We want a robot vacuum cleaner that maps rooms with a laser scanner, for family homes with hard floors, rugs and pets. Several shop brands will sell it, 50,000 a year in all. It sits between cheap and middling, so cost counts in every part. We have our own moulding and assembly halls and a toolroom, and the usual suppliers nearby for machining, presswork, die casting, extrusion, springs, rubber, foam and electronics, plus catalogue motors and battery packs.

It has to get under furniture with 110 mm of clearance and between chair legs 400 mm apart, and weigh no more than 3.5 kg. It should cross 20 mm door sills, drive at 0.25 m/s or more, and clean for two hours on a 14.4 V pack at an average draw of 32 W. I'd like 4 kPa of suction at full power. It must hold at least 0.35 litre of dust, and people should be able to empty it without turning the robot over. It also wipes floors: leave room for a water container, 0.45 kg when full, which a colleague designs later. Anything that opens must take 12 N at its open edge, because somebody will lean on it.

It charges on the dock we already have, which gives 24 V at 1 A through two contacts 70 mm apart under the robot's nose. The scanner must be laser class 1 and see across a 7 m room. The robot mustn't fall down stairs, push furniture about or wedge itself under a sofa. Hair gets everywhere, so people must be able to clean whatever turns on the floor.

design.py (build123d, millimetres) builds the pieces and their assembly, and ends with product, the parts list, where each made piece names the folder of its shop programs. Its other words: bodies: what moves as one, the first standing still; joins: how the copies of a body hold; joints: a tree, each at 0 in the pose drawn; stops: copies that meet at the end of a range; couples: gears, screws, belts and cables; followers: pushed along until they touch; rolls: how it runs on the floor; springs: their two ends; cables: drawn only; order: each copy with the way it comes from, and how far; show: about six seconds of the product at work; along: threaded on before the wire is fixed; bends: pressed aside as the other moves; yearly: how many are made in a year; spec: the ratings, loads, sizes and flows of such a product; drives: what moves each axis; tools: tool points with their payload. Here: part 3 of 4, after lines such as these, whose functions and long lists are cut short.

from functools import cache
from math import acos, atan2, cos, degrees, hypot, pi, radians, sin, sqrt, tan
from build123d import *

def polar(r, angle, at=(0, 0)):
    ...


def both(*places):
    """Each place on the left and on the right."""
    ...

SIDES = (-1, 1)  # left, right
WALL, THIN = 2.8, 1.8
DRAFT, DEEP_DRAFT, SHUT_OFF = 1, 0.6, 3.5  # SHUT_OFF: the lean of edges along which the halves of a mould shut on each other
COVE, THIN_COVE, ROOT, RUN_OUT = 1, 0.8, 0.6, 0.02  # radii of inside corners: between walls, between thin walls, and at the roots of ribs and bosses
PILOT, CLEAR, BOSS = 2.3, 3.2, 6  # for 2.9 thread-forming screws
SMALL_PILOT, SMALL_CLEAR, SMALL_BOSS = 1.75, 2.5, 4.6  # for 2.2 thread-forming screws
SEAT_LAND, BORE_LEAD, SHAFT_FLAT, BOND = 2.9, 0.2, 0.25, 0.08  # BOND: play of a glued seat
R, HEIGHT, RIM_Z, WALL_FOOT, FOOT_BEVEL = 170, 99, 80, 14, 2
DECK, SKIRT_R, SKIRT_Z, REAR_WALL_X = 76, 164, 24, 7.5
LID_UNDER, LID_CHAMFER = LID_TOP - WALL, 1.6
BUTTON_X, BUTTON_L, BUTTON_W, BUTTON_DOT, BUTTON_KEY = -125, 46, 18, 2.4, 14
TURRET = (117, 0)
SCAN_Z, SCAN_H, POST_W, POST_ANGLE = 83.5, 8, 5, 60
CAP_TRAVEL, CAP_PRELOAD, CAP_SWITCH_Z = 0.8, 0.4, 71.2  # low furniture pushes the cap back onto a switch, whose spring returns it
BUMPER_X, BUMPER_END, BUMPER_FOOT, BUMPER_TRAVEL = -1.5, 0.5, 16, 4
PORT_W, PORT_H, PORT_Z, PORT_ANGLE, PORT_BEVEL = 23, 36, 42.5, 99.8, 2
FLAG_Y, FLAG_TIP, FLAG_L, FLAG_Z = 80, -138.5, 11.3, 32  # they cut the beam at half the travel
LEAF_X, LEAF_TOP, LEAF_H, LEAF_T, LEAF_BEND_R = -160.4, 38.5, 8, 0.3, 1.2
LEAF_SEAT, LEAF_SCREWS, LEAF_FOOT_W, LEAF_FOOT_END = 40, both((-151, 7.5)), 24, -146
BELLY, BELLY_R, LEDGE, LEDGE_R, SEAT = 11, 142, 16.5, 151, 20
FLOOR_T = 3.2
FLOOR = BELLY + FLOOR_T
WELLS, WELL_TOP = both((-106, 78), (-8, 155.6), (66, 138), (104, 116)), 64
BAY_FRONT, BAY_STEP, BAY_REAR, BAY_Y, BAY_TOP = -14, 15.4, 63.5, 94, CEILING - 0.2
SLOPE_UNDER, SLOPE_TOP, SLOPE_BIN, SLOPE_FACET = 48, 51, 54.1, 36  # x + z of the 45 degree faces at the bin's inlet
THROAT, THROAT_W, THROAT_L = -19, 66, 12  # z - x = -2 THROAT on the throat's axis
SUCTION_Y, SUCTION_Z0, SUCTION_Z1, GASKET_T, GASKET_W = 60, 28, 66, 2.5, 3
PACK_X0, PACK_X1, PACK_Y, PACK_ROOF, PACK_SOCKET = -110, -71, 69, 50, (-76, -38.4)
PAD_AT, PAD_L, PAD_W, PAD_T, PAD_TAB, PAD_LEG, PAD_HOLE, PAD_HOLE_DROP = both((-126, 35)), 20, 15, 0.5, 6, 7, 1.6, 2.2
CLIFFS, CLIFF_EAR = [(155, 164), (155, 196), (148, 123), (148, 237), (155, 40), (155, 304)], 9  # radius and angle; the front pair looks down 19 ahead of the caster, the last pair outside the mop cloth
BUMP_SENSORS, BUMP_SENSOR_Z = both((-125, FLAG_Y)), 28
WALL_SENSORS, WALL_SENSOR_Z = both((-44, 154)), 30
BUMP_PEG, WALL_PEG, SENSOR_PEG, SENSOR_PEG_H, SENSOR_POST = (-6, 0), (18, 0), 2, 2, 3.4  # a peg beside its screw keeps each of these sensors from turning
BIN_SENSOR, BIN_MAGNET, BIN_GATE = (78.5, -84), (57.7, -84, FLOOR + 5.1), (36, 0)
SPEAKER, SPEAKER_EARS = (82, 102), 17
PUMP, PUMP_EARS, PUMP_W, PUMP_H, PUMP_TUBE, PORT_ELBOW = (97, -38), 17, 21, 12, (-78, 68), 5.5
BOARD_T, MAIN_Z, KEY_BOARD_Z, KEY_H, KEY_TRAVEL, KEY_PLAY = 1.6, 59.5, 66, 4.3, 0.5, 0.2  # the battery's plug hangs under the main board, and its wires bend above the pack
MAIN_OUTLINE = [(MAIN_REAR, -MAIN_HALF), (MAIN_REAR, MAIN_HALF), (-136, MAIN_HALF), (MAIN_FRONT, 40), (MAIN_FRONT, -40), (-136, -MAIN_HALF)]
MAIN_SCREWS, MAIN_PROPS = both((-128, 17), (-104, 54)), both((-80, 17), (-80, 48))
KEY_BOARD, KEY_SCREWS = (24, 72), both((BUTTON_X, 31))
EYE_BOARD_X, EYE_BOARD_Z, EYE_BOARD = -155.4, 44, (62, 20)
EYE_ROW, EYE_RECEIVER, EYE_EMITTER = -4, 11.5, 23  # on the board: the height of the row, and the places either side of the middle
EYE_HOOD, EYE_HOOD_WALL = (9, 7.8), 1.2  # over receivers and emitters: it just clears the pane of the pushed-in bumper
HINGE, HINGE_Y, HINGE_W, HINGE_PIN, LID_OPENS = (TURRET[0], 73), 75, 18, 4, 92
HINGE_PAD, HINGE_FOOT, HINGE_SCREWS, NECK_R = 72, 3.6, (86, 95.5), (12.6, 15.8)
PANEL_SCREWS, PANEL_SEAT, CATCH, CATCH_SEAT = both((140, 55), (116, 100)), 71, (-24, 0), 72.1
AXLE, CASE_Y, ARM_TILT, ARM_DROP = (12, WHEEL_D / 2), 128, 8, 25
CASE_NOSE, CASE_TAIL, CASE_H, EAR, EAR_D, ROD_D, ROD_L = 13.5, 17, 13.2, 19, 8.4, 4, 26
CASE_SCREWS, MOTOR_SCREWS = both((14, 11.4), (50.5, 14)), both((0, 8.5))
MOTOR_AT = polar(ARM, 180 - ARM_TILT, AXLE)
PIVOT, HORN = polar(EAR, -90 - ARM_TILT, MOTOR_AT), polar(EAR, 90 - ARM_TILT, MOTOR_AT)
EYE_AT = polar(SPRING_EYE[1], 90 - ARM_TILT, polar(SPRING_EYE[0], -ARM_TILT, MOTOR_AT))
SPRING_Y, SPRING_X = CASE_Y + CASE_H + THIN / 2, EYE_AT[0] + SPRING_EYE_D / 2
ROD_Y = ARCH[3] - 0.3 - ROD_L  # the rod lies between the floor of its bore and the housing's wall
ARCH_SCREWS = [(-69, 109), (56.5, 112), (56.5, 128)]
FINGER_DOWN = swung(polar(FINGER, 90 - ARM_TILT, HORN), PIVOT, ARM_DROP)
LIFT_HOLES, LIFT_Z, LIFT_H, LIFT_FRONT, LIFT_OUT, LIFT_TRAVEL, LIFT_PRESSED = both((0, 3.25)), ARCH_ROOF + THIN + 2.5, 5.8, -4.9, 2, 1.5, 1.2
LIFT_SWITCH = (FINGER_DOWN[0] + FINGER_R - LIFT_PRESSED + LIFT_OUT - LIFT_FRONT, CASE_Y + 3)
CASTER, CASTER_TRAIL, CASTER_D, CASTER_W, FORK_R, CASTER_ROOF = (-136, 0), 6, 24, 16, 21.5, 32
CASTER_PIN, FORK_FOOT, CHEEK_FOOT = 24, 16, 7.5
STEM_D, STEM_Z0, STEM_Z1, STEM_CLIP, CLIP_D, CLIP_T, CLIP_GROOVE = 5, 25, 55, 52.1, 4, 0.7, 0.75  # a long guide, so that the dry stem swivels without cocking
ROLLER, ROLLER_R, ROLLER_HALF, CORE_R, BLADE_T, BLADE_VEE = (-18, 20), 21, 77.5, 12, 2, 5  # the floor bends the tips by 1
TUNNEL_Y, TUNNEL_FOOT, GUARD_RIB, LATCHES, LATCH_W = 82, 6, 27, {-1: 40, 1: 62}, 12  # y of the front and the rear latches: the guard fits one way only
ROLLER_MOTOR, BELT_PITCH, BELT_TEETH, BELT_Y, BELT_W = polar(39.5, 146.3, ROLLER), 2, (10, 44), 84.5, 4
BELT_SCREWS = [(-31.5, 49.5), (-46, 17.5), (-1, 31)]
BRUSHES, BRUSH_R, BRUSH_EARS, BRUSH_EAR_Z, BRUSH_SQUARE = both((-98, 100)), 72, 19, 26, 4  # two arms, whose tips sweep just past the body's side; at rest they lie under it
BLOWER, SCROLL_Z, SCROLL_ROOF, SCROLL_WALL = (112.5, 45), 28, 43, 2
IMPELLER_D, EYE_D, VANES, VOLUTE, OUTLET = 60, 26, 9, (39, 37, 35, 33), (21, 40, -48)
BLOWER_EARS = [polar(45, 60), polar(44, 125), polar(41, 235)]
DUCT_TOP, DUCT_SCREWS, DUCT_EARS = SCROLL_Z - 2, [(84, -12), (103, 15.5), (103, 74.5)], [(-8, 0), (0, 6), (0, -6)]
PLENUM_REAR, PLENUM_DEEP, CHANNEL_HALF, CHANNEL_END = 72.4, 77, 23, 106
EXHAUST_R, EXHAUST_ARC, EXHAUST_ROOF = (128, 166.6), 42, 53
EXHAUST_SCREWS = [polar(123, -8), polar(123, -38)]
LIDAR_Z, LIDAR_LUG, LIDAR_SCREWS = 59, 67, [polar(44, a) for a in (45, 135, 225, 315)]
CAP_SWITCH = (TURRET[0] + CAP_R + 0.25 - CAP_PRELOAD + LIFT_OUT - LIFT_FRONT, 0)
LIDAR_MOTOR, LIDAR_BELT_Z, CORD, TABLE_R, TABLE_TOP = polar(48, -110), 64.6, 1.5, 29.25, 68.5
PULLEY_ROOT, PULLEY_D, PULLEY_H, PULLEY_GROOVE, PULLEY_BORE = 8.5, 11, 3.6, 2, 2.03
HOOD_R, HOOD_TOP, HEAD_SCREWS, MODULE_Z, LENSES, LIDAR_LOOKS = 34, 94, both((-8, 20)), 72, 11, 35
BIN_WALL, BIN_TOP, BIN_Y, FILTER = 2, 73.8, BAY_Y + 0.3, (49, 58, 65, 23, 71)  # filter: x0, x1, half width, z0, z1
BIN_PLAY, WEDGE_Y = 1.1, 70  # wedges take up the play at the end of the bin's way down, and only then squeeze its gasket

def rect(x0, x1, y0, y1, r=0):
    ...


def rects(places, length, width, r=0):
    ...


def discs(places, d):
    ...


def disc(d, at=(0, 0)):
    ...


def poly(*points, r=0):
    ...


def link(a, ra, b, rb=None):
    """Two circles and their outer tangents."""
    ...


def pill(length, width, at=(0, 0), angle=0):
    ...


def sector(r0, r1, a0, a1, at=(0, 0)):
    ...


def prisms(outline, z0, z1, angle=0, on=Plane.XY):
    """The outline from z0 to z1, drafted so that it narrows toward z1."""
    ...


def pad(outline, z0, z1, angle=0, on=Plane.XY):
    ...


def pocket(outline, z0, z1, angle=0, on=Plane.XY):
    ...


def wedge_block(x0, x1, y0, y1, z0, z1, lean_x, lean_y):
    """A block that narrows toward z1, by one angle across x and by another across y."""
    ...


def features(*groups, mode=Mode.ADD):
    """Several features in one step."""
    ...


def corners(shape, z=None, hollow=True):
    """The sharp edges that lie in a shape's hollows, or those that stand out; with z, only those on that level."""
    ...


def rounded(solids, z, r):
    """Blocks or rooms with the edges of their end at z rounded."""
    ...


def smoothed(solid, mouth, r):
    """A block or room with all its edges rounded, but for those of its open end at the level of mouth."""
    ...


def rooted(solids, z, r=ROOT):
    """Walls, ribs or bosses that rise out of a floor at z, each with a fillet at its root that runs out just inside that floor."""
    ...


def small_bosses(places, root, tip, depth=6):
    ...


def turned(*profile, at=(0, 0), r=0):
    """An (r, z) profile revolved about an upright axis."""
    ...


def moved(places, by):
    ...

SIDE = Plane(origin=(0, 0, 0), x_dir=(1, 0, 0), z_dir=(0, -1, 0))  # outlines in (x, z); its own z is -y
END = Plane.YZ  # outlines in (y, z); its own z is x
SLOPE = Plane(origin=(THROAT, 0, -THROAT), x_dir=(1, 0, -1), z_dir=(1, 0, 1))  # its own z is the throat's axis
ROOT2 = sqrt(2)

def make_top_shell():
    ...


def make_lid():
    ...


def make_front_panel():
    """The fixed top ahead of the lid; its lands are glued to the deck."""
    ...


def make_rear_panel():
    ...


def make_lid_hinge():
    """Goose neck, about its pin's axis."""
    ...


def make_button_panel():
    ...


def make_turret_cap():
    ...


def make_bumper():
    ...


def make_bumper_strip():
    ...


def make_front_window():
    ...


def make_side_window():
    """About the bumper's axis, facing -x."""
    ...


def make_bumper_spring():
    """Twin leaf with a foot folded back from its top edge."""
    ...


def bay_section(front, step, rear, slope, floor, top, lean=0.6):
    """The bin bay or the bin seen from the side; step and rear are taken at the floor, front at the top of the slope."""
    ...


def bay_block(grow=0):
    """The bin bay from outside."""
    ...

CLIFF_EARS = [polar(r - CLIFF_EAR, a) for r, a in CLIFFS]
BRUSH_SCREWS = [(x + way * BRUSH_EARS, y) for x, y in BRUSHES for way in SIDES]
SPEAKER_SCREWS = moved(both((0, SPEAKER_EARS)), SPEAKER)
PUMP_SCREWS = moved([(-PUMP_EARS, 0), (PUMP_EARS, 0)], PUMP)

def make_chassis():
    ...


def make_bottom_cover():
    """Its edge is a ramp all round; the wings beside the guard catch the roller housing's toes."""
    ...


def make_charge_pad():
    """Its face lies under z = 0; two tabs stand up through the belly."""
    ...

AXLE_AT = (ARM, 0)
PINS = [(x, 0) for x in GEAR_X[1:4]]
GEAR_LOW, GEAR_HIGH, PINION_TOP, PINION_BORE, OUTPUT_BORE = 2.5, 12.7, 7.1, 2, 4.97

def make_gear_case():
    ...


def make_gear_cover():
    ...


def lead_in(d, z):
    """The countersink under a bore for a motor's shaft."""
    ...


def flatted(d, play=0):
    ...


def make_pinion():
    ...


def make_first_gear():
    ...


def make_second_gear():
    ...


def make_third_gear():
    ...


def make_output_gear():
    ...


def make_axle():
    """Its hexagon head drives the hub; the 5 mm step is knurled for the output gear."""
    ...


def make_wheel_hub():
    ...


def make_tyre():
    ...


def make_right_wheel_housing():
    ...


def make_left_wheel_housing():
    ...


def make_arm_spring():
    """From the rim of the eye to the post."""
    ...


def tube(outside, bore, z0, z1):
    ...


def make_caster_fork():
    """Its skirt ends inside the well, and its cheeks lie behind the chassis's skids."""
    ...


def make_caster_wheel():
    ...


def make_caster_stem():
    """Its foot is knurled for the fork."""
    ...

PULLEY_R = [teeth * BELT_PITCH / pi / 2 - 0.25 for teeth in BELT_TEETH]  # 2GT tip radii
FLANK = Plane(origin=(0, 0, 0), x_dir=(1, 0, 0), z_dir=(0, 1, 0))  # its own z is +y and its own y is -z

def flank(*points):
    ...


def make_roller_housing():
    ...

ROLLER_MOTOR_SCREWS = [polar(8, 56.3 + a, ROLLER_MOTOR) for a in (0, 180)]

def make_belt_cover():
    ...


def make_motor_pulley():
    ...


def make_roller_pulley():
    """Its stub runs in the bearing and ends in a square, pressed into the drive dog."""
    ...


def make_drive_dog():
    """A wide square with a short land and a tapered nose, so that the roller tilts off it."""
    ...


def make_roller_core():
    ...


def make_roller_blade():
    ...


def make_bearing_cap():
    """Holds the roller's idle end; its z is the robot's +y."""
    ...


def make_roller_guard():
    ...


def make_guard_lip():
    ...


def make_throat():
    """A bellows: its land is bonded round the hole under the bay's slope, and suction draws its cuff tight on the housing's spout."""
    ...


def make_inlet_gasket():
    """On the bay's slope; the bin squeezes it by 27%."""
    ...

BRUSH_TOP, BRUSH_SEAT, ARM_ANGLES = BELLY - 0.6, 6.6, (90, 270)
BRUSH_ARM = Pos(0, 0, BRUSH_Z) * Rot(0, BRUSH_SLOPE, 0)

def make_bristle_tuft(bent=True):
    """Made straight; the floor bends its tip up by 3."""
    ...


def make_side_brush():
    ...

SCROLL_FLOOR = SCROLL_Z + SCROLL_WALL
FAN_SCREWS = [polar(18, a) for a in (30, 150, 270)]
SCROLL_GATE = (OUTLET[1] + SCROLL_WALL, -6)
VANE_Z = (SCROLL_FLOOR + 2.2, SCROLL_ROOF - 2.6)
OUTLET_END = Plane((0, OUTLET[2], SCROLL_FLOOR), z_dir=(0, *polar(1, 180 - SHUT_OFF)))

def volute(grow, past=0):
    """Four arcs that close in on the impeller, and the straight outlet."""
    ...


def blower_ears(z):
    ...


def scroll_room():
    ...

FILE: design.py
def make_scroll():
    top = SCROLL_ROOF + SCROLL_WALL
    with BuildPart() as scroll:
        add(rounded(prisms(volute(SCROLL_WALL, 6), SCROLL_FLOOR, top, DEEP_DRAFT), top, COVE + SCROLL_WALL))
        blower_ears(SCROLL_FLOOR)
        add(wedge_block(OUTLET[0] - 3, OUTLET[1] + 3, OUTLET[2] + 1.2, OUTLET[2] + 4.4, SCROLL_FLOOR, SCROLL_ROOF - COVE, SHUT_OFF, DEEP_DRAFT))  # fills the exhaust duct's mouth
        pad(rects([SCROLL_GATE], 2, 10), SCROLL_FLOOR, SCROLL_FLOOR + SCROLL_WALL)  # tab for the gate
        add(scroll_room(), mode=Mode.SUBTRACT)
        split(bisect_by=OUTLET_END, keep=Keep.BOTTOM)
        small_bosses(FAN_SCREWS, top - 0.5, top + 5, 5.6)
        fillet(corners(scroll.part, top), ROOT)
        pocket(disc(28.2), SCROLL_ROOF, top)
        pocket(discs(BLOWER_EARS, CLEAR), SCROLL_FLOOR, SCROLL_FLOOR + 2)
    return scroll.part


def make_impeller():
    """Back plate with backward-curved vanes; it turns clockwise seen from above."""
    low, high = VANE_Z
    with BuildSketch() as vane:
        SlotArc(Edge.make_three_point_arc(polar(14.5, 0), polar(22, 30), polar(IMPELLER_D / 2 - 0.8, 52)), 1.3)
    with BuildPart() as impeller:
        pad(disc(IMPELLER_D + 2), high, high + 1.4)
        pad(Sketch([(Rot(0, 0, k * 360 / VANES) * vane.sketch).face() for k in range(VANES)]), high, low, DEEP_DRAFT)
        pad(disc(7.6), high, low + 2.6, 6)
        fillet(corners(impeller.part, high), ROOT)
        add(prisms(disc(IMPELLER_D), low, high + 2), mode=Mode.INTERSECT)
        pocket(disc(2.97), low, high + 2)
    return impeller.part


def make_impeller_shroud():
    low = VANE_Z[0]
    with BuildPart() as shroud:
        pad(disc(IMPELLER_D) - disc(EYE_D + 0.6), low - 1.2, low)
        pad(disc(27.6) - disc(EYE_D - 0.6), low - 1.2, low + 1)  # centres it among the vanes
    return shroud.part


PLENUM_X = BAY_REAR + 2.7


def inlet_body(grow):
    """Plenum behind the filter, deep where the scroll leaves room, and the low channel that narrows from it to the blower's eye."""
    rear, deep, side, top = PLENUM_REAR + grow, PLENUM_DEEP + grow, SUCTION_Y + 4.6 + grow, SUCTION_Z1 + grow
    plan = poly((0, -R), (rear, -R), (rear, -32 - grow / 4), (deep, -22 - grow / 4), (deep, 23 + grow / 4), (rear, 32 + grow / 4), (rear, R), (0, R))
    plenum = prisms(plan, FLOOR, top, DEEP_DRAFT)[0] & prisms(rect(BAY_REAR - 6 - grow, R, -side, side), FLOOR, top, SHUT_OFF)[0]
    near, half = BLOWER[1] - CHANNEL_HALF - grow, CHANNEL_HALF + grow
    low = poly((70, 2 - grow), (deep - 0.8, 2 - grow), (84 + grow / 2, near), (CHANNEL_END, near), (CHANNEL_END, BLOWER[1] + half), (80 - grow / 2, BLOWER[1] + half), (70, SUCTION_Y - 1 + grow)) + disc(2 * half, (CHANNEL_END, BLOWER[1]))
    return smoothed(plenum, FLOOR, THIN_COVE + grow) + smoothed(prisms(low, FLOOR, DUCT_TOP - 1.6 + grow, DEEP_DRAFT)[0], FLOOR, THIN_COVE + grow)


def plenum_seat():
    """The bay's rear wall, to which the duct is bonded, with room for the fillet at its foot."""
    return bay_block(BOND)[0] + prisms(poly((BAY_REAR, FLOOR), (PLENUM_X + COVE, FLOOR), (BAY_REAR, FLOOR + PLENUM_X + COVE - BAY_REAR)), -BAY_Y, BAY_Y, on=SIDE)


def make_inlet_duct():
    with BuildPart() as duct:
        add(inlet_body(1.6))
        fillet(corners(duct.part), THIN_COVE)
        add(plenum_seat(), mode=Mode.SUBTRACT)
        pad(rect(BAY_REAR + 0.65, PLENUM_X + 1.2, -SUCTION_Y - 0.3, SUCTION_Y + 0.3), SUCTION_Z1, SUCTION_Z1 + 1.6)
        pad(rect(BAY_REAR + 0.65, BAY_REAR + 2.2, -SUCTION_Y - 0.3, SUCTION_Y + 0.3), SUCTION_Z1, BAY_TOP, DEEP_DRAFT)  # closes the bay's wall above the filter
        fillet(corners(duct.part, SUCTION_Z1 + 1.6).sort_by(SortBy.LENGTH)[-1], THIN_COVE)
        for (x, y), (dx, dy) in zip(DUCT_SCREWS, DUCT_EARS):
            pad(link((x, y), 3.6, (x + dx, y + dy)), SEAT + 2, SEAT + 3.6)
        add(inlet_body(0), mode=Mode.SUBTRACT)
        pocket(disc(EYE_D + 1, BLOWER), DUCT_TOP - 2, DUCT_TOP)
        pocket(discs(DUCT_SCREWS, CLEAR), SEAT + 2, SEAT + 4)
    return duct.part


def exhaust_body(grow):
    r0, r1 = EXHAUST_R
    top, inner = EXHAUST_ROOF + grow, r0 + 1.6 - grow
    lean = (top - FLOOR) * tan(radians(DEEP_DRAFT))
    outer = [(r1, FLOOR), (r1 - lean, top)] if grow else [(r1 + 5, FLOOR), (r1 + 0.6, top)]
    ring = turned((inner, FLOOR), *outer, (inner + lean, top))
    ends = rect(0, 2 * R, -2 * R, grow) & (Rot(0, 0, -EXHAUST_ARC) * rect(0, 2 * R, -grow, 2 * R))
    return ring & prisms(ends, FLOOR, top, SHUT_OFF)[0]


def exhaust_foot():
    """The duct's foot follows the chassis's ramp and rim."""
    ledge = LEDGE + FLOOR_T + 0.1
    return turned((0, 0), (0, FLOOR), (BELLY_R - 0.8, FLOOR), (LEDGE_R - 0.8, ledge), (SKIRT_R - 2.2 - COVE, ledge), (SKIRT_R - 2.4, ledge + COVE), (SKIRT_R - 2.1, SKIRT_Z + 0.2), (R, SKIRT_Z + 0.2), (R + 2, 0))


def exhaust_mouth():
    top = SCROLL_ROOF + SCROLL_WALL + 0.2
    return rounded(prisms(rect(BLOWER[0] + OUTLET[0] - 2.3, BLOWER[0] + OUTLET[1] + 2.3, -6, 4), top, FLOOR, -SHUT_OFF), top, COVE + SCROLL_WALL)


def make_exhaust_duct():
    with BuildPart() as duct:
        add(exhaust_body(1.6))
        for x, y in EXHAUST_SCREWS:
            pad(link((x, y), 3.6, (x * 1.05, y * 1.05)), SEAT + 2, SEAT + 3.6)
        add(smoothed(exhaust_body(0), FLOOR, THIN_COVE), mode=Mode.SUBTRACT)
        features([exhaust_foot()], exhaust_mouth(), mode=Mode.SUBTRACT)
        pocket(discs(EXHAUST_SCREWS, CLEAR), SEAT + 2, SEAT + 4)
    return duct.part


def make_exhaust_foam():
    with BuildPart() as foam:
        pad(rects([(0, 0)], 60, EXHAUST_ROOF + 1 - LEDGE - FLOOR_T), 0, 8)
    return foam.part


def make_blower_gasket():
    return tube(EYE_D + 9, EYE_D + 1, 0, 3)


def make_filter_gasket():
    """One between bay and bin, one between bin and filter; each is squeezed by about 30%."""
    with BuildPart() as gasket:
        frame = lambda grow: rect(-SUCTION_Y - 0.5 - grow, SUCTION_Y + 0.5 + grow, SUCTION_Z0 - 1 - grow, SUCTION_Z1 + grow, 2)
        pad(frame(GASKET_W) - frame(0), 0, GASKET_T)
    return gasket.part


def make_pump_strap():
    half, top = PUMP_W / 2, SEAT - 4 + PUMP_H
    with BuildPart() as strap:
        side = [(half, SEAT), (PUMP_EARS + 3.5, SEAT), (PUMP_EARS + 3.5, SEAT + 2), (half + 2, SEAT + 2), (half + 2, top + 1.7), (0, top + 1.7), (0, top - 0.3), (half, top - 0.3)]
        pad(poly(*side), -5, 5, on=SIDE)
        mirror(about=Plane.YZ)
        pocket(discs([(-PUMP_EARS, 0), (PUMP_EARS, 0)], SMALL_CLEAR), SEAT, SEAT + 2)
    return strap.part


# ---------------------------------------------------------------- lidar

LIDAR_FLOOR, BEARING_Z = LIDAR_Z + 2, LIDAR_Z + 3
LIDAR_MOTOR_SCREWS = [polar(8, -20 + a, LIDAR_MOTOR) for a in (0, 180)]

def make_lidar_base():
    with BuildPart() as base:
        pad(disc(68) + link((0, 0), 22, LIDAR_MOTOR, 13), LIDAR_Z, LIDAR_FLOOR)
        pad(Sketch([link((x * 0.7, y * 0.7), 5.6, (x, y)).face() for x, y in LIDAR_SCREWS]), LIDAR_Z, LIDAR_FLOOR)
        pad(discs(LIDAR_SCREWS, 9.6), LIDAR_FLOOR, LIDAR_LUG, DRAFT)
        add(turned((0, LIDAR_FLOOR), (9.8, LIDAR_FLOOR), (9.8, BEARING_Z), (8.5 - BOND / 2, BEARING_Z), (8.5 - BOND / 2, BEARING_Z + SEAT_LAND), (8.2, BEARING_Z + 5), (0, BEARING_Z + 5)))
        pad(Sketch([sector(20.4, 21.6, a, a + (6 if a == 0 else 12)).face() for a in range(0, 360, 24)]), LIDAR_FLOOR, LIDAR_FLOOR + 3)  # encoder teeth; the short one is the index
        pocket(disc(13.1), LIDAR_Z, BEARING_Z + 5, DEEP_DRAFT)
        pocket(discs(LIDAR_SCREWS, 6.6), LIDAR_Z, LIDAR_LUG - THIN, DRAFT)
        pocket(discs(LIDAR_SCREWS, CLEAR), LIDAR_Z, LIDAR_LUG)
        pocket(disc(6.4, LIDAR_MOTOR), LIDAR_Z, LIDAR_FLOOR)
        pocket(discs(LIDAR_MOTOR_SCREWS, 2.2), LIDAR_Z, LIDAR_FLOOR)
    return base.part


def make_turntable():
    """Its rim is the belt's pulley."""
    under = BEARING_Z + 5
    with BuildPart() as table:
        add(turned((11.5, under), (13 + BOND / 2, under), (13 + BOND / 2, under - SEAT_LAND), (13.3, BEARING_Z), (14.6, BEARING_Z), (14.7, under), (TABLE_R - 1.7, under), (TABLE_R - 1.6, BEARING_Z + 0.4),
                   (TABLE_R + 1.6, BEARING_Z + 0.4), (TABLE_R + 1.6, BEARING_Z + 1.4), (TABLE_R, BEARING_Z + 1.6), (TABLE_R - 0.06, TABLE_TOP), (11.5, TABLE_TOP)))
        fillet(corners(table.part, under).sort_by(SortBy.RADIUS)[1:], THIN_COVE)  # not the bearing's shoulder
        small_bosses(HEAD_SCREWS, TABLE_TOP - 1, MODULE_Z, 6)
        fillet(corners(table.part, TABLE_TOP), ROOT)
        pocket(rects([(-21, 0)], 9, 5), under, TABLE_TOP)
    return table.part


def make_lidar_hood():
    """It turns with the ranging module, so its two holes always lie in front of laser and lens."""
    with BuildPart() as hood:
        pad(disc(2 * HOOD_R), TABLE_TOP - 1.5, HOOD_TOP, DEEP_DRAFT)
        fillet(hood.edges().group_by(Axis.Z)[-1], 2)
        pocket(disc(2 * HOOD_R - 3.2), TABLE_TOP - 1.5, HOOD_TOP - 1.6, DEEP_DRAFT)
        pad(discs(HEAD_SCREWS, 7.8), HOOD_TOP - 1, MODULE_Z + 1.2, DEEP_DRAFT)  # screw wells
        fillet(corners(hood.part), THIN_COVE)
        pocket(discs(HEAD_SCREWS, 5.2), HOOD_TOP, MODULE_Z + 2.4, DEEP_DRAFT)
        pocket(discs(HEAD_SCREWS, SMALL_CLEAR), MODULE_Z, MODULE_Z + 3)
        pocket(discs([(side * LENSES, SCAN_Z) for side in SIDES], 7), 25, 40, on=END)  # for laser and lens
    return hood.part


PULLEY_Z = LIDAR_BELT_Z - PULLEY_H / 2


def make_lidar_pulley():
    with BuildPart() as pulley:
        pad(disc(PULLEY_D), 0, PULLEY_H)
        pocket(disc(2 * PULLEY_D) - disc(PULLEY_ROOT), (PULLEY_H - PULLEY_GROOVE) / 2, (PULLEY_H + PULLEY_GROOVE) / 2)
        pocket(disc(PULLEY_BORE), 0, PULLEY_H)
        add(lead_in(PULLEY_BORE, 0), mode=Mode.SUBTRACT)
    return pulley.part


# ---------------------------------------------------------------- bin

BIN_REAR, BIN_STEP, BIN_FRONT = BAY_REAR - 1.8, BAY_STEP + BIN_PLAY, BAY_FRONT + BIN_PLAY
BIN_CATCH_X, BIN_CATCH_W, BIN_LEDGE, BIN_HOOK_Y, BIN_BARB = 30, 14, BIN_TOP - 13, BIN_Y - 1.65, 1
BIN_CHANNEL_W, BIN_CHANNELS, BIN_BAR_H, BIN_TAB = 22, {-1: 6.5, 1: 9}, 6, 9  # depth of the channels at the hinged and the latched end


def bin_channels(grow):
    """In both end walls, outside the rim that seals: the lid's hinge hook lies in one, its latch and a fingertip in the other."""
    half = BIN_CHANNEL_W / 2 + grow
    return [prisms(rect(BIN_CATCH_X - half, BIN_CATCH_X + half, side * (BIN_Y - depth - grow), side * (BIN_Y + 5), 1 + grow), BIN_TOP, FLOOR - 1, -DEEP_DRAFT)[0] for side, depth in BIN_CHANNELS.items()]


def bin_body(inset):
    section = bay_section(BIN_FRONT + inset, BIN_STEP + inset, BIN_REAR - inset, SLOPE_BIN + inset * ROOT2, FLOOR + inset, BIN_TOP, 0.62)
    box = prisms(section, -100, 100, on=SIDE)[0] & prisms(rect(-100, 100, inset - BIN_Y, BIN_Y - inset), BIN_TOP, FLOOR, DEEP_DRAFT)[0]
    if inset:
        return smoothed(box.cut(*bin_channels(inset)), BIN_TOP, COVE)
    return smoothed(box.fillet(COVE, corners(box)), BIN_TOP, COVE + BIN_WALL).cut(*bin_channels(0))


def suction_way():
    """The opening in the bin's rear wall, behind the filter; it widens upward, and the lid closes its top."""
    return prisms(rect(FILTER[1] - 2, BIN_REAR + 3.5, -SUCTION_Y - 0.5, SUCTION_Y + 0.5), BIN_TOP, SUCTION_Z0, SHUT_OFF)[0]


def filter_guides():
    """Guides and sill of the filter, blended into the bin's rear wall and floor; the key ribs also close the mesh's groove."""
    x0, x1, half, z0, z1 = FILTER
    foot, rear = FLOOR + BIN_WALL - 0.2, BIN_REAR - BIN_WALL + 2 * RUN_OUT
    ribs = lambda outline, top: prisms(outline, top, foot, -DEEP_DRAFT)
    back = prisms(poly((rear, foot), (rear + 1.4, foot), (rear + 1.4, z1), (rear + 0.6, z1)), -half - 4, half + 4, on=SIDE)[0]
    guides = back + ribs(rects(both(((x0 + x1) / 2 - 0.3, half + 1.1)), x1 - x0 + 5.4, 1), z1)
    sills = ribs(rects([(x0 - 2.9, 0)], 1.2, 2 * half + 2.4) + rects([(x0 + 1.15, 0)], 1.7, 2 * half + 2.4), z0)
    keys = rects(both((x0 + 1.15, half - 0.2)), 1.2, 2.4) + rects(both((x0 - 2.8, half - 1)), 1, 4)
    return [guides.fillet(COVE, corners(guides)), *rooted(sills, FLOOR + BIN_WALL), *ribs(keys, z1), *ribs(rects(both((x0 - 1, half - 0.9)), 3, 4.2), z0)]


def make_bin():
    with BuildPart() as box:
        add(bin_body(0))
        add(bin_body(BIN_WALL), mode=Mode.SUBTRACT)
        for side in SIDES:  # runners against the bay's rear wall
            pad(poly((BIN_REAR - 1.2, FLOOR + 1), (BAY_REAR - 0.27, FLOOR + 3), (BAY_REAR + 0.35, BIN_TOP), (BIN_REAR, BIN_TOP)), side * 88, side * 89.2, on=SIDE)
        wedge = poly((BIN_FRONT + 1, BIN_TOP), (BAY_FRONT - 0.05, BIN_TOP), (BAY_FRONT, BIN_TOP - 2), (BIN_FRONT + 0.3, BIN_TOP - 6), (BIN_FRONT + 1, BIN_TOP - 6))
        add([prisms(wedge, -R, R, on=SIDE)[0] & rib for rib in prisms(rects(both((BIN_FRONT, WEDGE_Y)), 6, 2), BIN_TOP, BIN_TOP - 7, DEEP_DRAFT)])
        # bars across the channels, for the lid's hook and latch
        bar = lambda y0, y1: rect(BIN_CATCH_X - BIN_CHANNEL_W / 2 - 1, BIN_CATCH_X + BIN_CHANNEL_W / 2 + 1, y0, y1)
        pad(bar(0.1 - BIN_Y, 2 - BIN_Y), BIN_TOP, BIN_TOP - BIN_BAR_H, DEEP_DRAFT)
        pad(bar(BIN_Y - 4, BIN_Y - 1.8), BIN_TOP, BIN_LEDGE, DEEP_DRAFT)
        add(filter_guides())
        add(suction_way(), mode=Mode.SUBTRACT)
        pocket(rects([(THROAT + SLOPE_BIN / 2 + 0.6, 0)], THROAT_L / ROOT2 - 1.2, THROAT_W), 30, 60)
        sill = SUCTION_Y + 0.5 - (BIN_TOP - SUCTION_Z0) * tan(radians(SHUT_OFF))
        pocket(poly((BIN_REAR - 2, SUCTION_Z0 - 1.6), (BIN_REAR - 1, SUCTION_Z0), (BIN_REAR - 2, SUCTION_Z0)), -sill, sill, on=SIDE)  # leads the filter's gasket in
        magnet_x, magnet_y, magnet_z = BIN_MAGNET  # it stands against the rear wall and faces its sensor, 9 away
        pad(rect(magnet_x - 1.4, magnet_x + 2.6, magnet_y - 4.4, magnet_y + 4.4), FLOOR + 1, magnet_z + 1, DEEP_DRAFT)
        pocket(link((magnet_y, magnet_z), 3.05, (magnet_y, magnet_z + 2), 3.1), magnet_x - 0.05, magnet_x + 2.05, on=END)
    return box.part


BIN_TOE = BIN_TOP - BIN_BAR_H - 0.25


def bin_catch(start, *profile):
    """The lid's latch or hook, or the room over its barb; the profile is (y from start, z)."""
    blade = prisms(poly(*[(start + u, z) for u, z in profile]), -R, R, on=END)[0]
    return blade & prisms(rect(BIN_CATCH_X - BIN_CATCH_W / 2, BIN_CATCH_X + BIN_CATCH_W / 2, -R, R), BIN_TOP, BIN_LEDGE - BIN_TAB - 1, SHUT_OFF)[0]


def make_bin_lid():
    """A finger pulls the latch's tab outward and swings the lid up about its hooked end."""
    top, inner, half = BIN_TOP + BIN_WALL, BIN_Y - BIN_WALL - 1.5, BIN_CATCH_W / 2
    grips, barb = [(BIN_CATCH_X - 6, side * 16) for side in SIDES], BIN_LEDGE - 0.05
    latch = [(0.15, BIN_TOP), (0, barb), (-BIN_BARB, barb), (-BIN_BARB, barb - 0.5), (0.1, barb - 3), (0.2, barb - BIN_TAB), (1.3, barb - BIN_TAB), (1.65, BIN_TOP)]
    hook = [(2.5, BIN_TOP), (2.4, BIN_TOE), (0.8, BIN_TOE), (0.8, BIN_TOE - 0.8), (2, BIN_TOE - 1.8), (4, BIN_TOE - 1.8), (4.2, BIN_TOP)]
    with BuildPart() as lid:
        pad(rect(BAY_FRONT + 0.2, BIN_REAR + 0.6, -BIN_Y, BIN_Y, 1), BIN_TOP, top)
        pad(rect(BIN_FRONT + BIN_WALL + 0.1, BIN_FRONT + BIN_WALL + 1.3, -inner, inner), BIN_TOP, BIN_TOP - 2.5)
        add(wedge_block(BIN_REAR - BIN_WALL + 0.5, BIN_REAR + 0.6, -SUCTION_Y - 0.35, SUCTION_Y + 0.2, BIN_TOP, SUCTION_Z1, DEEP_DRAFT, SHUT_OFF))  # closes the wall above the filter
        pad(rect(FILTER[0] - 1.6, FILTER[0] + 0.4, -FILTER[2] + 4, FILTER[2] - 4), BIN_TOP, FILTER[4] + 0.4)
        add(rounded(prisms(rects(grips, 31.2, 21.2, 7.6), BIN_TOP, top - 11.6, DRAFT), top - 11.6, THIN_COVE + 1.6))  # two wells for finger and thumb
        roots = corners(lid.part, BIN_TOP)  # of the wells, and along the wall above the filter
        fillet([edge for edge in roots if 0 < edge.center().X < FILTER[0] - 2 or (edge.center().X > FILTER[1] and edge.length > SUCTION_Y)], THIN_COVE)
        add(rounded(prisms(rects(grips, 28, 18, 6), top, top - 10, DRAFT), top - 10, THIN_COVE), mode=Mode.SUBTRACT)
        for y0, y1 in ((BIN_HOOK_Y - BIN_BARB - 0.8, BIN_HOOK_Y + 0.15), (-BIN_Y - 1, 2.5 - BIN_Y)):  # windows over barb and toe
            pocket(rect(BIN_CATCH_X - half, BIN_CATCH_X + half, y0, y1), BIN_TOP, top, -DEEP_DRAFT)
        add([bin_catch(BIN_HOOK_Y, *latch), bin_catch(-BIN_Y, *hook)])
    return lid.part


def make_bin_flap():
    with BuildPart() as flap:
        pad(rects([(0, 0)], THROAT_L + 8, THROAT_W + 6, 2), 0, 0.6)
    return flap.part


# ---------------------------------------------------------------- boards

def make_main_board():
    with BuildPart() as board:
        pad(poly(*MAIN_OUTLINE, r=2), 0, BOARD_T)
        pocket(discs(MAIN_SCREWS, CLEAR), 0, BOARD_T)
    return board.part


KEY_HOLES = moved(KEY_SCREWS, (-BUTTON_X, 0))


def make_button_board():
    with BuildPart() as board:
        pad(rects([(0, 0)], *KEY_BOARD, 2), 0, BOARD_T)
        pocket(discs(KEY_HOLES, SMALL_CLEAR), 0, BOARD_T)
    return board.part


def make_infrared_board():
    with BuildPart() as board:
        pad(rects([(0, 0)], *EYE_BOARD, 1), 0, BOARD_T)
    return board.part


def infrared_cells(grow):
    """The rooms of the two receivers and the two emitters on the board, or their walls."""
    row = lambda x: [(side * x, EYE_ROW) for side in SIDES]
    return rects(row(EYE_RECEIVER), 9 + 2 * grow, 6.4 + 2 * grow, 0.5 + grow), discs(row(EYE_EMITTER), 5.2 + 2 * grow)


def make_infrared_hood():
    """Keeps the emitters' flashes off the receivers, and lets each receiver see only its own side of the dock's beams."""
    wall, tops = EYE_HOOD_WALL, EYE_HOOD
    with BuildPart() as hood:
        pad(rects([(0, EYE_ROW)], 2 * EYE_EMITTER, 3), BOARD_T, BOARD_T + wall)
        for outside, inside, top in zip(infrared_cells(wall), infrared_cells(0), tops):
            pad(outside, BOARD_T, top, DRAFT)
            pocket(inside, BOARD_T, top - wall, DRAFT)
        pocket(rects([(side * (EYE_RECEIVER + 2), EYE_ROW) for side in SIDES], 4.6, 5), BOARD_T + 2, tops[0])
        pocket(discs([(side * EYE_EMITTER, EYE_ROW) for side in SIDES], 3), BOARD_T + 2, tops[1])
    return hood.part


# ---------------------------------------------------------------- bought parts

def pan_screw(d, length, head, height, point):
    with BuildPart() as screw:
        add(turned((0, -length), (d / 2 - point[0], -length), (d / 2, point[1] - length), (d / 2, 0), (head / 2, 0), (head / 2, 0.55 * height), (0.33 * head, height), (0, height)))
        pocket(rects([(0, 0)], head / 2, head / 8) + rects([(0, 0)], head / 8, head / 2), height, 0.4 * height)
    return screw.part


def make_screw():
    return pan_screw(2.9, 9.5, 5.5, 2.4, (1.15, 2.3))


def make_board_screw():
    return pan_screw(2.9, 6.5, 5.5, 2.4, (1.15, 2.3))


def make_small_screw():
    return pan_screw(2.2, 6.5, 4.2, 1.8, (0.9, 1.8))


def make_switch_screw():
    return pan_screw(2.2, 9.5, 4.2, 1.8, (0.9, 1.8))


def make_wheel_motor_screw():
    return pan_screw(3, 5, 5.6, 2.4, (0.3, 0.3))


def make_roller_motor_screw():
    return pan_screw(2.5, 5, 5, 2.1, (0.3, 0.3))


def make_lidar_motor_screw():
    return pan_screw(2, 4, 4, 1.6, (0.24, 0.24))


def flat_screw(d, length, head):
    cone = (head - d) / 2 + 0.1
    with BuildPart() as screw:
        add(turned((0, -length), (0.3, -length), (d / 2, 0.8 * d - length), (d / 2, -cone), (head / 2, -0.1), (head / 2, 0), (0, 0)))
        pocket(rects([(0, 0)], head / 2, head / 8) + rects([(0, 0)], head / 8, head / 2), 0, -0.85 * cone)
    return screw.part


def make_cover_screw():
    return flat_screw(2.9, 9.5, 5.5)


def make_strip_screw():
    return flat_screw(2.2, 6.5, 3.8)


def dowel(d, length):
    with BuildPart() as pin:
        add(turned((0, 0), (d / 2 - 0.2, 0), (d / 2, 0.2), (d / 2, length - 0.2), (d / 2 - 0.2, length), (0, length)))
    return pin.part


def make_gear_pin():
    return dowel(2, 14)


def make_pivot_rod():
    return dowel(ROD_D, ROD_L)


def make_caster_axle():
    return dowel(3, CASTER_PIN)


def make_magnet():
    return dowel(6, 2)


def make_stem_clip():
    with BuildPart() as clip:
        pad(disc(9) - disc(CLIP_D) - poly((0, 1.6), (5, 2.2), (5, -2.2), (0, -1.6)), 0, CLIP_T)
    return clip.part


BEARINGS = {"686": (6, 8.2, 13, 5), "684": (4, 5.6, 9, 4), "626": (6, 10.2, 19, 6), "6803": (17, 19.9, 26, 5)}  # bore, inner ring, outside, width


def inner_ring(size):
    bore, ring, _, width = BEARINGS[size]
    return tube(ring, bore, 0, width)


def outer_ring(size):
    _, ring, outside, width = BEARINGS[size]
    return tube(outside, ring + 0.1, 0, width)


def motor_can(d, length, boss, boss_h, shaft, screws, thread):
    """Front face at z = 0, shaft toward +z."""
    with BuildPart() as can:
        pad(disc(d), -length, 0)
        chamfer(can.edges().filter_by(GeomType.CIRCLE), 0.6)
        pad(disc(boss), 0, boss_h)
        pocket(disc(shaft + 0.06), -length, boss_h)
        pocket(discs(screws, thread), 0, -4)
        pocket(disc(0.7 * d), -4.2, 1.5 - length)  # between the magnets
    return can.part


def armature(d, length, shaft, out):
    """The shaft, and the wound rotor inside a can of that size."""
    with BuildPart() as rotor:
        pad(disc(shaft), -length - 0.3, out)
        pad(disc(0.7 * d - 0.8), -4.6, 2 - length)
    return rotor.part


def make_wheel_motor():
    with BuildPart() as motor:
        add(motor_can(24.4, 30.8, 6.4, 1.6, 2, MOTOR_SCREWS, 3))
        pad(disc(22) - disc(4), -30.8, -32)  # Hall board of the encoder
        pad(rects(both((0, 8.6)), 4, 2), -32, -34.4)
    return motor.part


def make_wheel_motor_rotor():
    with BuildPart() as rotor:
        add(armature(24.4, 30.8, PINION_BORE, GEAR_LOW))
        pad(flatted(PINION_BORE), GEAR_LOW, PINION_TOP)
        pad(disc(2), -34.8, -30)
        pad(disc(13), -34.8, -32.5)  # eight-pole magnet
    return rotor.part


ROLLER_MOTOR_HOLES = flank(*moved(ROLLER_MOTOR_SCREWS, (-ROLLER_MOTOR[0], -ROLLER_MOTOR[1])))
LIDAR_MOTOR_HOLES = moved(LIDAR_MOTOR_SCREWS, (-LIDAR_MOTOR[0], -LIDAR_MOTOR[1]))


def make_roller_motor():
    return motor_can(27.7, 38, 10, 2, 2.3, ROLLER_MOTOR_HOLES, 2.5)


def make_roller_motor_rotor():
    return armature(27.7, 38, 2.3, 9.7)


def make_lidar_motor():
    return motor_can(24.4, 12.3, 6.2, 1.4, 2, LIDAR_MOTOR_HOLES, 2)


def make_lidar_motor_rotor():
    return armature(24.4, 12.3, 2, 6.8)


def make_brush_gearmotor():
    with BuildPart() as motor:
        pad(disc(30), SEAT, 32)
        pad(pill(2 * BRUSH_EARS + 7, 7), BRUSH_EAR_Z, BRUSH_EAR_Z + 2)
        pad(disc(24.4), 32, 52)
        pocket(discs([(-BRUSH_EARS, 0), (BRUSH_EARS, 0)], CLEAR), BRUSH_EAR_Z, 32)
        pocket(disc(7.1), 19.5, 24)
        pocket(disc(9.2), 22, 24)
    return motor.part


def make_brush_shaft():
    with BuildPart() as shaft:
        pad(disc(9), 22.05, 23.95)
        pad(disc(7), BRUSH_TOP + 0.1, 23)
        pad(rects([(0, 0)], BRUSH_SQUARE, BRUSH_SQUARE), BRUSH_SEAT, BRUSH_TOP + 1)
        pocket(disc(SMALL_PILOT), BRUSH_SEAT, BRUSH_SEAT + 7)
    return shaft.part


FAN_PLATE = SCROLL_ROOF + SCROLL_WALL + 5


def make_blower_motor():
    """Stator and bearing tower under the driver board."""
    with BuildPart() as motor:
        pad(poly(*(polar(23, a) for a in range(30, 390, 60)), r=3), FAN_PLATE, FAN_PLATE + 1.6)
        pad(disc(23), SCROLL_ROOF + 1.4, FAN_PLATE)
        pad(rect(-5, 5, -5, 5) + rect(-16, -11, -5, 5), FAN_PLATE + 1.6, FAN_PLATE + 4)
        pocket(disc(3.06), SCROLL_ROOF, FAN_PLATE)
        pocket(discs(FAN_SCREWS, SMALL_CLEAR), FAN_PLATE, FAN_PLATE + 2)
    return motor.part


def make_blower_rotor():
    with BuildPart() as rotor:
        pad(disc(27), SCROLL_ROOF - 0.5, FAN_PLATE - 0.5)  # the impeller is pressed to 0.7 below it, clear of its gate mark
        pocket(disc(23.6), SCROLL_ROOF + 1.3, FAN_PLATE)
        pad(disc(3), VANE_Z[0] + 2.6, FAN_PLATE - 0.1)
    return rotor.part


def make_ranging_module():
    """Laser, lens and line sensor on their board, with the angle interrupter and the turning coil."""
    top = MODULE_Z + 1.2
    with BuildPart() as module:
        pad(disc(58), MODULE_Z, top)
        pad(rect(6, 24, -16, 16, 2), top, SCAN_Z + 5)
        pad(discs([(side * LENSES, SCAN_Z) for side in SIDES], 6), 24, 28, on=END)
        pad(rects([(-23.35, 0), (-18.65, 0)], 2.3, 4), BEARING_Z, MODULE_Z)
        pad(disc(9), LIDAR_FLOOR, MODULE_Z)
        pocket(discs(HEAD_SCREWS, SMALL_CLEAR), MODULE_Z, top)
    return module.part


def make_lidar_coil():
    with BuildPart() as coil:
        pad(disc(12.9) - disc(10), LIDAR_Z, BEARING_Z + 4)
        pad(disc(24), LIDAR_Z - 1.2, LIDAR_Z)
    return coil.part


def make_lidar_belt():
    with BuildPart() as belt:
        path = (Pos(0, 0, LIDAR_BELT_Z) * link((0, 0), TABLE_R + CORD / 2, LIDAR_MOTOR, (PULLEY_ROOT + CORD) / 2)).wire()
        with BuildSketch(Plane(path @ 0, z_dir=path % 0)):
            Circle(CORD / 2)
        sweep(path=path)
    return belt.part


def make_roller_belt():
    loop = lambda grow: link(*flank(ROLLER_MOTOR), PULLEY_R[0] + grow, *flank(ROLLER), PULLEY_R[1] + grow)
    with BuildPart() as belt:
        pad(loop(0.65) - loop(0), BELT_Y, BELT_Y + BELT_W)
    return belt.part


def make_battery():
    with BuildPart() as pack:
        pad(rect(PACK_X0 + 0.2, PACK_X1 - 0.2, BELLY, BELLY + 37, 9), 0.5 - PACK_Y, PACK_Y - 0.5, on=SIDE)
    return pack.part


def make_battery_pad():
    with BuildPart() as foam:
        pad(rects([(0, 0)], 18, 100), 0, 3)
    return foam.part


def eared(body, z0, z1, ear, ear_z, peg=None):
    """A sensor case with one screw ear at the origin, and with a hole for a peg."""
    with BuildPart() as case:
        pad(body, z0, z1)
        pad(link((0, 0), 2.6, ear), ear_z, ear_z + 1.5)
        pocket(disc(SMALL_CLEAR), ear_z, ear_z + 1.5)
        if peg:
            pocket(disc(SENSOR_PEG + 0.1, peg), z0, z0 + SENSOR_PEG_H + 0.4)
    return case.part


def make_cliff_sensor():
    with BuildPart() as sensor:
        add(eared(rects([(CLIFF_EAR, 0)], 7, 15, 1), LEDGE, 30, (CLIFF_EAR - 2, 0), SEAT))
        pocket(discs(both((CLIFF_EAR, 3.8)), 5), LEDGE, LEDGE + 2)
    return sensor.part


def make_wall_sensor():
    return eared(rect(4, 22, -3.5, 3.5, 1), WALL_SENSOR_Z, PORT_Z + 13, (6, 0), WALL_SENSOR_Z, WALL_PEG)


def make_bumper_sensor():
    with BuildPart() as sensor:
        add(eared(rect(-14, -4, -5, 5), BUMP_SENSOR_Z, FLAG_Z + 4, (-5, 0), BUMP_SENSOR_Z, BUMP_PEG))
        pocket(rect(-15, -8, -1.8, 1.8), BUMP_SENSOR_Z, FLAG_Z + 4)
    return sensor.part


def make_bin_sensor():
    return eared(rect(-12, -4, -4, 4), SEAT - 5, SEAT + 4, (-5, 0), SEAT)


def make_lift_switch():
    with BuildPart() as switch:
        pad(rect(LIFT_FRONT, LIFT_FRONT + 6.5, -6.4, 6.4), 0, LIFT_H)
        pocket(discs(LIFT_HOLES, 2.4), 0, LIFT_H)
        pocket(rects([(0, FINGER_DOWN[1] - LIFT_Z)], 2.1, 1.7), LIFT_FRONT, LIFT_FRONT + 3 + LIFT_TRAVEL, on=END)
    return switch.part


def make_lift_plunger():
    with BuildPart() as plunger:
        pad(rects([(0, FINGER_DOWN[1] - LIFT_Z)], 2, 1.6), LIFT_FRONT - LIFT_OUT, LIFT_FRONT + 3, on=END)
    return plunger.part


def make_key_switch():
    with BuildPart() as switch:
        pad(rects([(0, 0)], 6, 6), 0, 3.4)
        pocket(disc(3.6), 2 - KEY_TRAVEL, 3.4)
    return switch.part


def make_key_plunger():
    with BuildPart() as plunger:
        pad(disc(3.5), 2, KEY_H)
    return plunger.part


def make_speaker():
    with BuildPart() as speaker:
        pad(disc(28), SEAT - 2, SEAT + 1.5)
        pad(pill(2 * SPEAKER_EARS + 5.2, 5.2, angle=90) - disc(20), SEAT, SEAT + 1.5)
        pad(disc(15), SEAT + 1.5, SEAT + 5)
        pocket(disc(24), SEAT - 2, SEAT - 0.5, 60)
        pocket(discs(both((0, SPEAKER_EARS)), SMALL_CLEAR), SEAT, SEAT + 2)
    return speaker.part


def make_air_pump():
    with BuildPart() as pump:
        pad(rects([(0, SEAT - 4 + PUMP_H / 2)], PUMP_W, PUMP_H, 3), -18, 18, on=SIDE)
        pad(disc(3, (-6, SEAT + 2)), 18, 23, on=SIDE)
    return pump.part


def make_tank_port():
    """The pump's hose ends on this elbow; its lip meets the air hole of the tank that takes the bin's place."""
    with BuildPart() as port:
        for d, x0, x1 in ((7, -0.6, 0.55), (4.2, 0.55, 2.05), (7, 2.05, 3.2), (4.2, 3.2, 7.6)):
            pad(disc(d), x0, x1, on=END)
        pad(disc(3, (PORT_ELBOW, 0)), 0, -8)
        pocket(disc(1.6), -1, PORT_ELBOW + 0.8, on=END)
        pocket(disc(1.5, (PORT_ELBOW, 0)), 0, -8)
    return port.part


def make_filter():
    x0, x1, half, z0, z1 = FILTER
    with BuildPart() as cartridge:
        pad(rect(-half, half, z0, z1), x0, x1, on=END)
        pleats = [(y, (z0 + z1) / 2) for y in range(-57, 58, 6)]
        pocket(rects(pleats, 3, z1 - z0 - 8), x1, x0 + 2, on=END)
        pocket(rects(both((x0, half)), 5.2, 4.6), z0, z1)  # rebates for the key ribs: it goes in only with its gasket to the rear
        pocket(poly((x0, z0), (x0 + 0.8, z0), (x0, z0 + 2)), -half, half, on=SIDE)
        pad(rects([(x0 + 4, 0)], 1.2, 20), z1, z1 + 2.4)  # pull tab
    return cartridge.part


def make_mesh():
    x0, _, half, z0, z1 = FILTER
    with BuildPart() as screen:
        pad(poly((x0 - 1.78, z0), (x0, z0), (x0 + 0.48, z1 - 2), (x0 - 0.8, z1), (x0 - 2.28, z1)), -half, half, on=SIDE)  # its frame fills the drafted groove, and leans the filter as the rear wall leans
        pocket(rects([(y, (z0 + z1) / 2) for y in (-42, 0, 42)], 38, z1 - z0 - 8), x0 - 3, x0 - 0.2, on=END)
    return screen.part


# ---------------------------------------------------------------- places

def down(places, z):
    """Screws driven from above, their heads on z."""
    return [Pos(x, y, z) for x, y in places]


def up(places, z):
    return [Pos(x, y, z) * Rot(180, 0, 0) for x, y in places]


DRIVES = [Plane((MOTOR_AT[0], side * CASE_Y, MOTOR_AT[1]), (cos(radians(ARM_TILT)), 0, -sin(radians(ARM_TILT))), (0, side, 0)).location for side in SIDES]
ON_AXLE = Pos(*AXLE_AT)
ALONG_Y = FLANK.location
ON_ROLLER, ON_ROLLER_MOTOR = ALONG_Y * Pos(*flank(ROLLER)[0]), ALONG_Y * Pos(*flank(ROLLER_MOTOR)[0])
ROLLER_TURN, BRUSH_ANGLES = 45, (-135, 135)
ON_CORE = ON_ROLLER * Rot(0, 0, ROLLER_TURN)
ON_FILTER = Pos(FILTER[0], 0, FILTER[3]) * Rot(0, DEEP_DRAFT, 0) * Pos(-FILTER[0], 0, -FILTER[3])
ON_CAP_SWITCH = Pos(*CAP_SWITCH, CAP_SWITCH_Z) * Rot(180, 0, 0)
ON_EYE = Plane((EYE_BOARD_X, 0, EYE_BOARD_Z + EYE_BOARD[1] / 2), (0, -1, 0), (-1, 0, 0)).location
BRUSH_TURN = [Pos(*at) * Rot(0, 0, a) for at, a in zip(BRUSHES, BRUSH_ANGLES)]
ON_TURRET, ON_BLOWER, ON_CASTER = Pos(*TURRET), Pos(*BLOWER), Pos(*CASTER)
ON_HEAD = ON_TURRET * Rot(0, 0, LIDAR_LOOKS)
ON_CASTER_AXLE = ON_CASTER * Pos(CASTER_TRAIL, 0, CASTER_D / 2) * Rot(-90, 0, 0)
HINGE_FEET = [(x, side * HINGE_Y) for side in SIDES for x in HINGE_SCREWS]

SCREWS = {  # 2.9 x 9.5
    "housings": down([(x, side * y) for side in SIDES for x, y in ARCH_SCREWS], SEAT + 2 + THIN),
    "brush drives": down(BRUSH_SCREWS, BRUSH_EAR_Z + 2),
    "inlet": down(DUCT_SCREWS, SEAT + 3.6),
    "blower": down(moved(BLOWER_EARS, BLOWER), SCROLL_FLOOR + SCROLL_WALL),
    "exhaust": down(EXHAUST_SCREWS, SEAT + 3.6),
    "lidar": up(moved(LIDAR_SCREWS, TURRET), LIDAR_LUG - THIN),
    "shell": up(WELLS, WELL_TOP - 2),
}

SMALL_SCREWS = {  # 2.2 x 6.5
    "left drive": [DRIVES[0] * at for at in down(CASE_SCREWS, CASE_H + THIN)],
    "right drive": [DRIVES[1] * at for at in down(CASE_SCREWS, CASE_H + THIN)],
    "sensors": down(CLIFF_EARS + [BIN_SENSOR] + SPEAKER_SCREWS, SEAT + 1.5) + down(BUMP_SENSORS, BUMP_SENSOR_Z + 1.5) + down(WALL_SENSORS, WALL_SENSOR_Z + 1.5),
    "leaf": down(LEAF_SCREWS, LEAF_SEAT + LEAF_T),
    "pump": down(PUMP_SCREWS, SEAT + 2),
    "fan": down(moved(FAN_SCREWS, BLOWER), FAN_PLATE + 1.6),
    "belt cover": [ALONG_Y * at for at in down(flank(*BELT_SCREWS), TUNNEL_Y + 6.4)],
    "head": [ON_HEAD * at for at in down(HEAD_SCREWS, MODULE_Z + 2.4)],
    "hinges": up(HINGE_FEET, HINGE_PAD - 1.6),
    "panel": up(PANEL_SCREWS, PANEL_SEAT - 1.6),
    "keys": up(KEY_SCREWS, KEY_BOARD_Z),
    "brushes": up(BRUSHES, BRUSH_SEAT - 1.4),
}

if __name__ == "__main__":
    screw, small_screw, board_screw, cover_screw = make_screw(), make_small_screw(), make_board_screw(), make_cover_screw()
    hinge, side_window, charge_pad, magnet, gear_pin, rod = make_lid_hinge(), make_side_window(), make_charge_pad(), make_magnet(), make_gear_pin(), make_pivot_rod()
    case, cover, pinion, axle, hub, tyre, spring = make_gear_case(), make_gear_cover(), make_pinion(), make_axle(), make_wheel_hub(), make_tyre(), make_arm_spring()
    first, second, third, output = make_first_gear(), make_second_gear(), make_third_gear(), make_output_gear()
    motor, rotor, motor_screw, lift_switch = make_wheel_motor(), make_wheel_motor_rotor(), make_wheel_motor_screw(), make_lift_switch()
    brush, tuft, gearmotor, brush_shaft, blade = make_side_brush(), make_bristle_tuft(), make_brush_gearmotor(), make_brush_shaft(), make_roller_blade()
    cliff, wall_sensor, bump_sensor, key = make_cliff_sensor(), make_wall_sensor(), make_bumper_sensor(), make_key_switch()
    inner, outer = {size: inner_ring(size) for size in BEARINGS}, {size: outer_ring(size) for size in BEARINGS}
    axle_bearings = [*(at * ON_AXLE * Pos(0, 0, THIN - 5) for at in DRIVES), ON_ROLLER * Pos(0, 0, TUNNEL_Y - 0.6)]
    here = Location()
    assembly = Compound(children=[
        here * make_chassis(),  # Chassis-1
        here * make_top_shell(),  # Top shell-1
        here * make_bottom_cover(),  # Bottom cover-1
        here * make_lid(),  # Lid-1
        here * make_front_panel(),  # Front panel-1
        here * make_rear_panel(),  # Rear panel-1
        *[Pos(HINGE[0], side * HINGE_Y, HINGE[1]) * SIDE.location * hinge for side in SIDES],  # Lid hinge
        *[at * magnet for at in (Pos(*CATCH, LID_UNDER - 2), Pos(*CATCH, CATCH_SEAT), Pos(*BIN_MAGNET) * Rot(0, 90, 0))],  # Magnet
        Pos(BUTTON_X, 0) * make_button_panel(),  # Button panel-1
        ON_TURRET * make_turret_cap(),  # Turret cap-1
        ON_CAP_SWITCH * lift_switch,  # Turret switch-1
        ON_CAP_SWITCH * Pos(CAP_PRELOAD, 0) * make_lift_plunger(),  # Turret plunger-1
        here * make_bumper(),  # Bumper-1
        here * make_bumper_strip(),  # Bumper strip-1
        here * make_front_window(),  # Front window-1
        *[Pos(BUMPER_X, 0) * Rot(0, 0, side * PORT_ANGLE - 180) * side_window for side in SIDES],  # Side window
        here * make_bumper_spring(),  # Bumper spring-1
        *[Pos(x, y, BELLY) * charge_pad for x, y in PAD_AT],  # Charge pad
        here * make_left_wheel_housing(),  # Left wheel housing-1
        here * make_right_wheel_housing(),  # Right wheel housing-1
        *[at * case for at in DRIVES],  # Gear case
        *[at * cover for at in DRIVES],  # Gear cover
        *[at * motor for at in DRIVES],  # Wheel motor
        *[at * rotor for at in DRIVES],  # Wheel motor rotor
        *[at * hole * motor_screw for at in DRIVES for hole in down(MOTOR_SCREWS, THIN)],  # Wheel motor screw
        *[at * pinion for at in DRIVES],  # Pinion
        *[at * Pos(x, y, 0.9) * gear_pin for at in DRIVES for x, y in PINS],  # Gear pin
        *[at * Pos(*PINS[0]) * first for at in DRIVES],  # First gear
        *[at * Pos(*PINS[1]) * second for at in DRIVES],  # Second gear
        *[at * Pos(*PINS[2]) * third for at in DRIVES],  # Third gear
        *[at * ON_AXLE * output for at in DRIVES],  # Output gear
        *[at * ON_AXLE * axle for at in DRIVES],  # Axle
        *[at * ON_AXLE * hub for at in DRIVES],  # Wheel hub
        *[at * ON_AXLE * tyre for at in DRIVES],  # Tyre
        *[at * inner["686"] for at in axle_bearings],  # Drive bearing inner ring
        *[at * outer["686"] for at in axle_bearings],  # Drive bearing outer ring
        *[at * ON_AXLE * Pos(0, 0, CASE_H) * inner["684"] for at in DRIVES],  # Cover bearing inner ring
        *[at * ON_AXLE * Pos(0, 0, CASE_H) * outer["684"] for at in DRIVES],  # Cover bearing outer ring
        *[Pos(PIVOT[0], side * ROD_Y, PIVOT[1]) * Rot(-90 * side, 0, 0) * rod for side in SIDES],  # Pivot rod
        *[Pos(SPRING_X + 0.05, side * SPRING_Y, EYE_AT[1]) * Rot(0, 90, 0) * spring for side in SIDES],  # Arm spring
        *[at * lift_switch for at in down(both(LIFT_SWITCH), LIFT_Z)],  # Lift switch
        *[at * make_lift_plunger() for at in down(both(LIFT_SWITCH), LIFT_Z)],  # Lift plunger
        *[switch * at * make_switch_screw() for switch in (*down(both(LIFT_SWITCH), LIFT_Z), ON_CAP_SWITCH) for at in down(LIFT_HOLES, LIFT_H)],  # Switch screw
        ON_CASTER * make_caster_fork(),  # Caster fork-1
        ON_CASTER * make_caster_stem(),  # Caster stem-1
        ON_CASTER * Pos(0, 0, STEM_CLIP) * make_stem_clip(),  # Stem clip-1
        ON_CASTER_AXLE * make_caster_wheel(),  # Caster wheel-1
        ON_CASTER_AXLE * Pos(0, 0, -CASTER_PIN / 2) * make_caster_axle(),  # Caster axle-1
        here * make_roller_housing(),  # Roller housing-1
        here * make_roller_guard(),  # Roller guard-1
        Pos(ROLLER[0] + 17, 0) * END.location * make_guard_lip(),  # Guard lip-1
        ALONG_Y * make_belt_cover(),  # Belt cover-1
        ALONG_Y * make_roller_belt(),  # Roller belt-1
        ALONG_Y * make_bearing_cap(),  # Bearing cap-1
        ON_ROLLER_MOTOR * Pos(0, 0, TUNNEL_Y - 2) * make_roller_motor(),  # Roller motor-1
        ON_ROLLER_MOTOR * Pos(0, 0, TUNNEL_Y - 2) * make_roller_motor_rotor(),  # Roller motor rotor-1
        *[ON_ROLLER_MOTOR * at * make_roller_motor_screw() for at in down(ROLLER_MOTOR_HOLES, TUNNEL_Y)],  # Roller motor screw
        ON_ROLLER_MOTOR * make_motor_pulley(),  # Motor pulley-1
        ON_CORE * make_roller_pulley(),  # Roller pulley-1
        ON_CORE * make_drive_dog(),  # Drive dog-1
        ON_CORE * make_roller_core(),  # Roller core-1
        *[ON_CORE * Rot(0, 0, a) * blade for a in (0, 180)],  # Roller blade
        *[ON_CORE * Rot(0, 0, a) * blade for a in (90, 270)],  # Bristle strip
        ON_ROLLER * Pos(0, 0, -ROLLER_HALF) * inner["626"],  # Roller bearing inner ring-1
        ON_ROLLER * Pos(0, 0, -ROLLER_HALF) * outer["626"],  # Roller bearing outer ring-1
        SLOPE.location * make_throat(),  # Throat-1
        SLOPE.location * Pos(0, 0, SLOPE_TOP / ROOT2) * make_inlet_gasket(),  # Inlet gasket-1
        *[Pos(*at) * gearmotor for at in BRUSHES],  # Brush gearmotor
        *[at * brush_shaft for at in BRUSH_TURN],  # Brush shaft
        *[at * brush for at in BRUSH_TURN],  # Side brush
        *[at * Rot(0, 0, a) * BRUSH_ARM * tuft for at in BRUSH_TURN for a in ARM_ANGLES],  # Bristle tuft
        here * make_inlet_duct(),  # Inlet duct-1
        *[at * END.location * make_filter_gasket() for at in (Pos(BAY_REAR + 0.65 - GASKET_T, 0), ON_FILTER * Pos(FILTER[1], 0))],  # Filter gasket
        ON_BLOWER * Pos(0, 0, DUCT_TOP) * make_blower_gasket(),  # Blower gasket-1
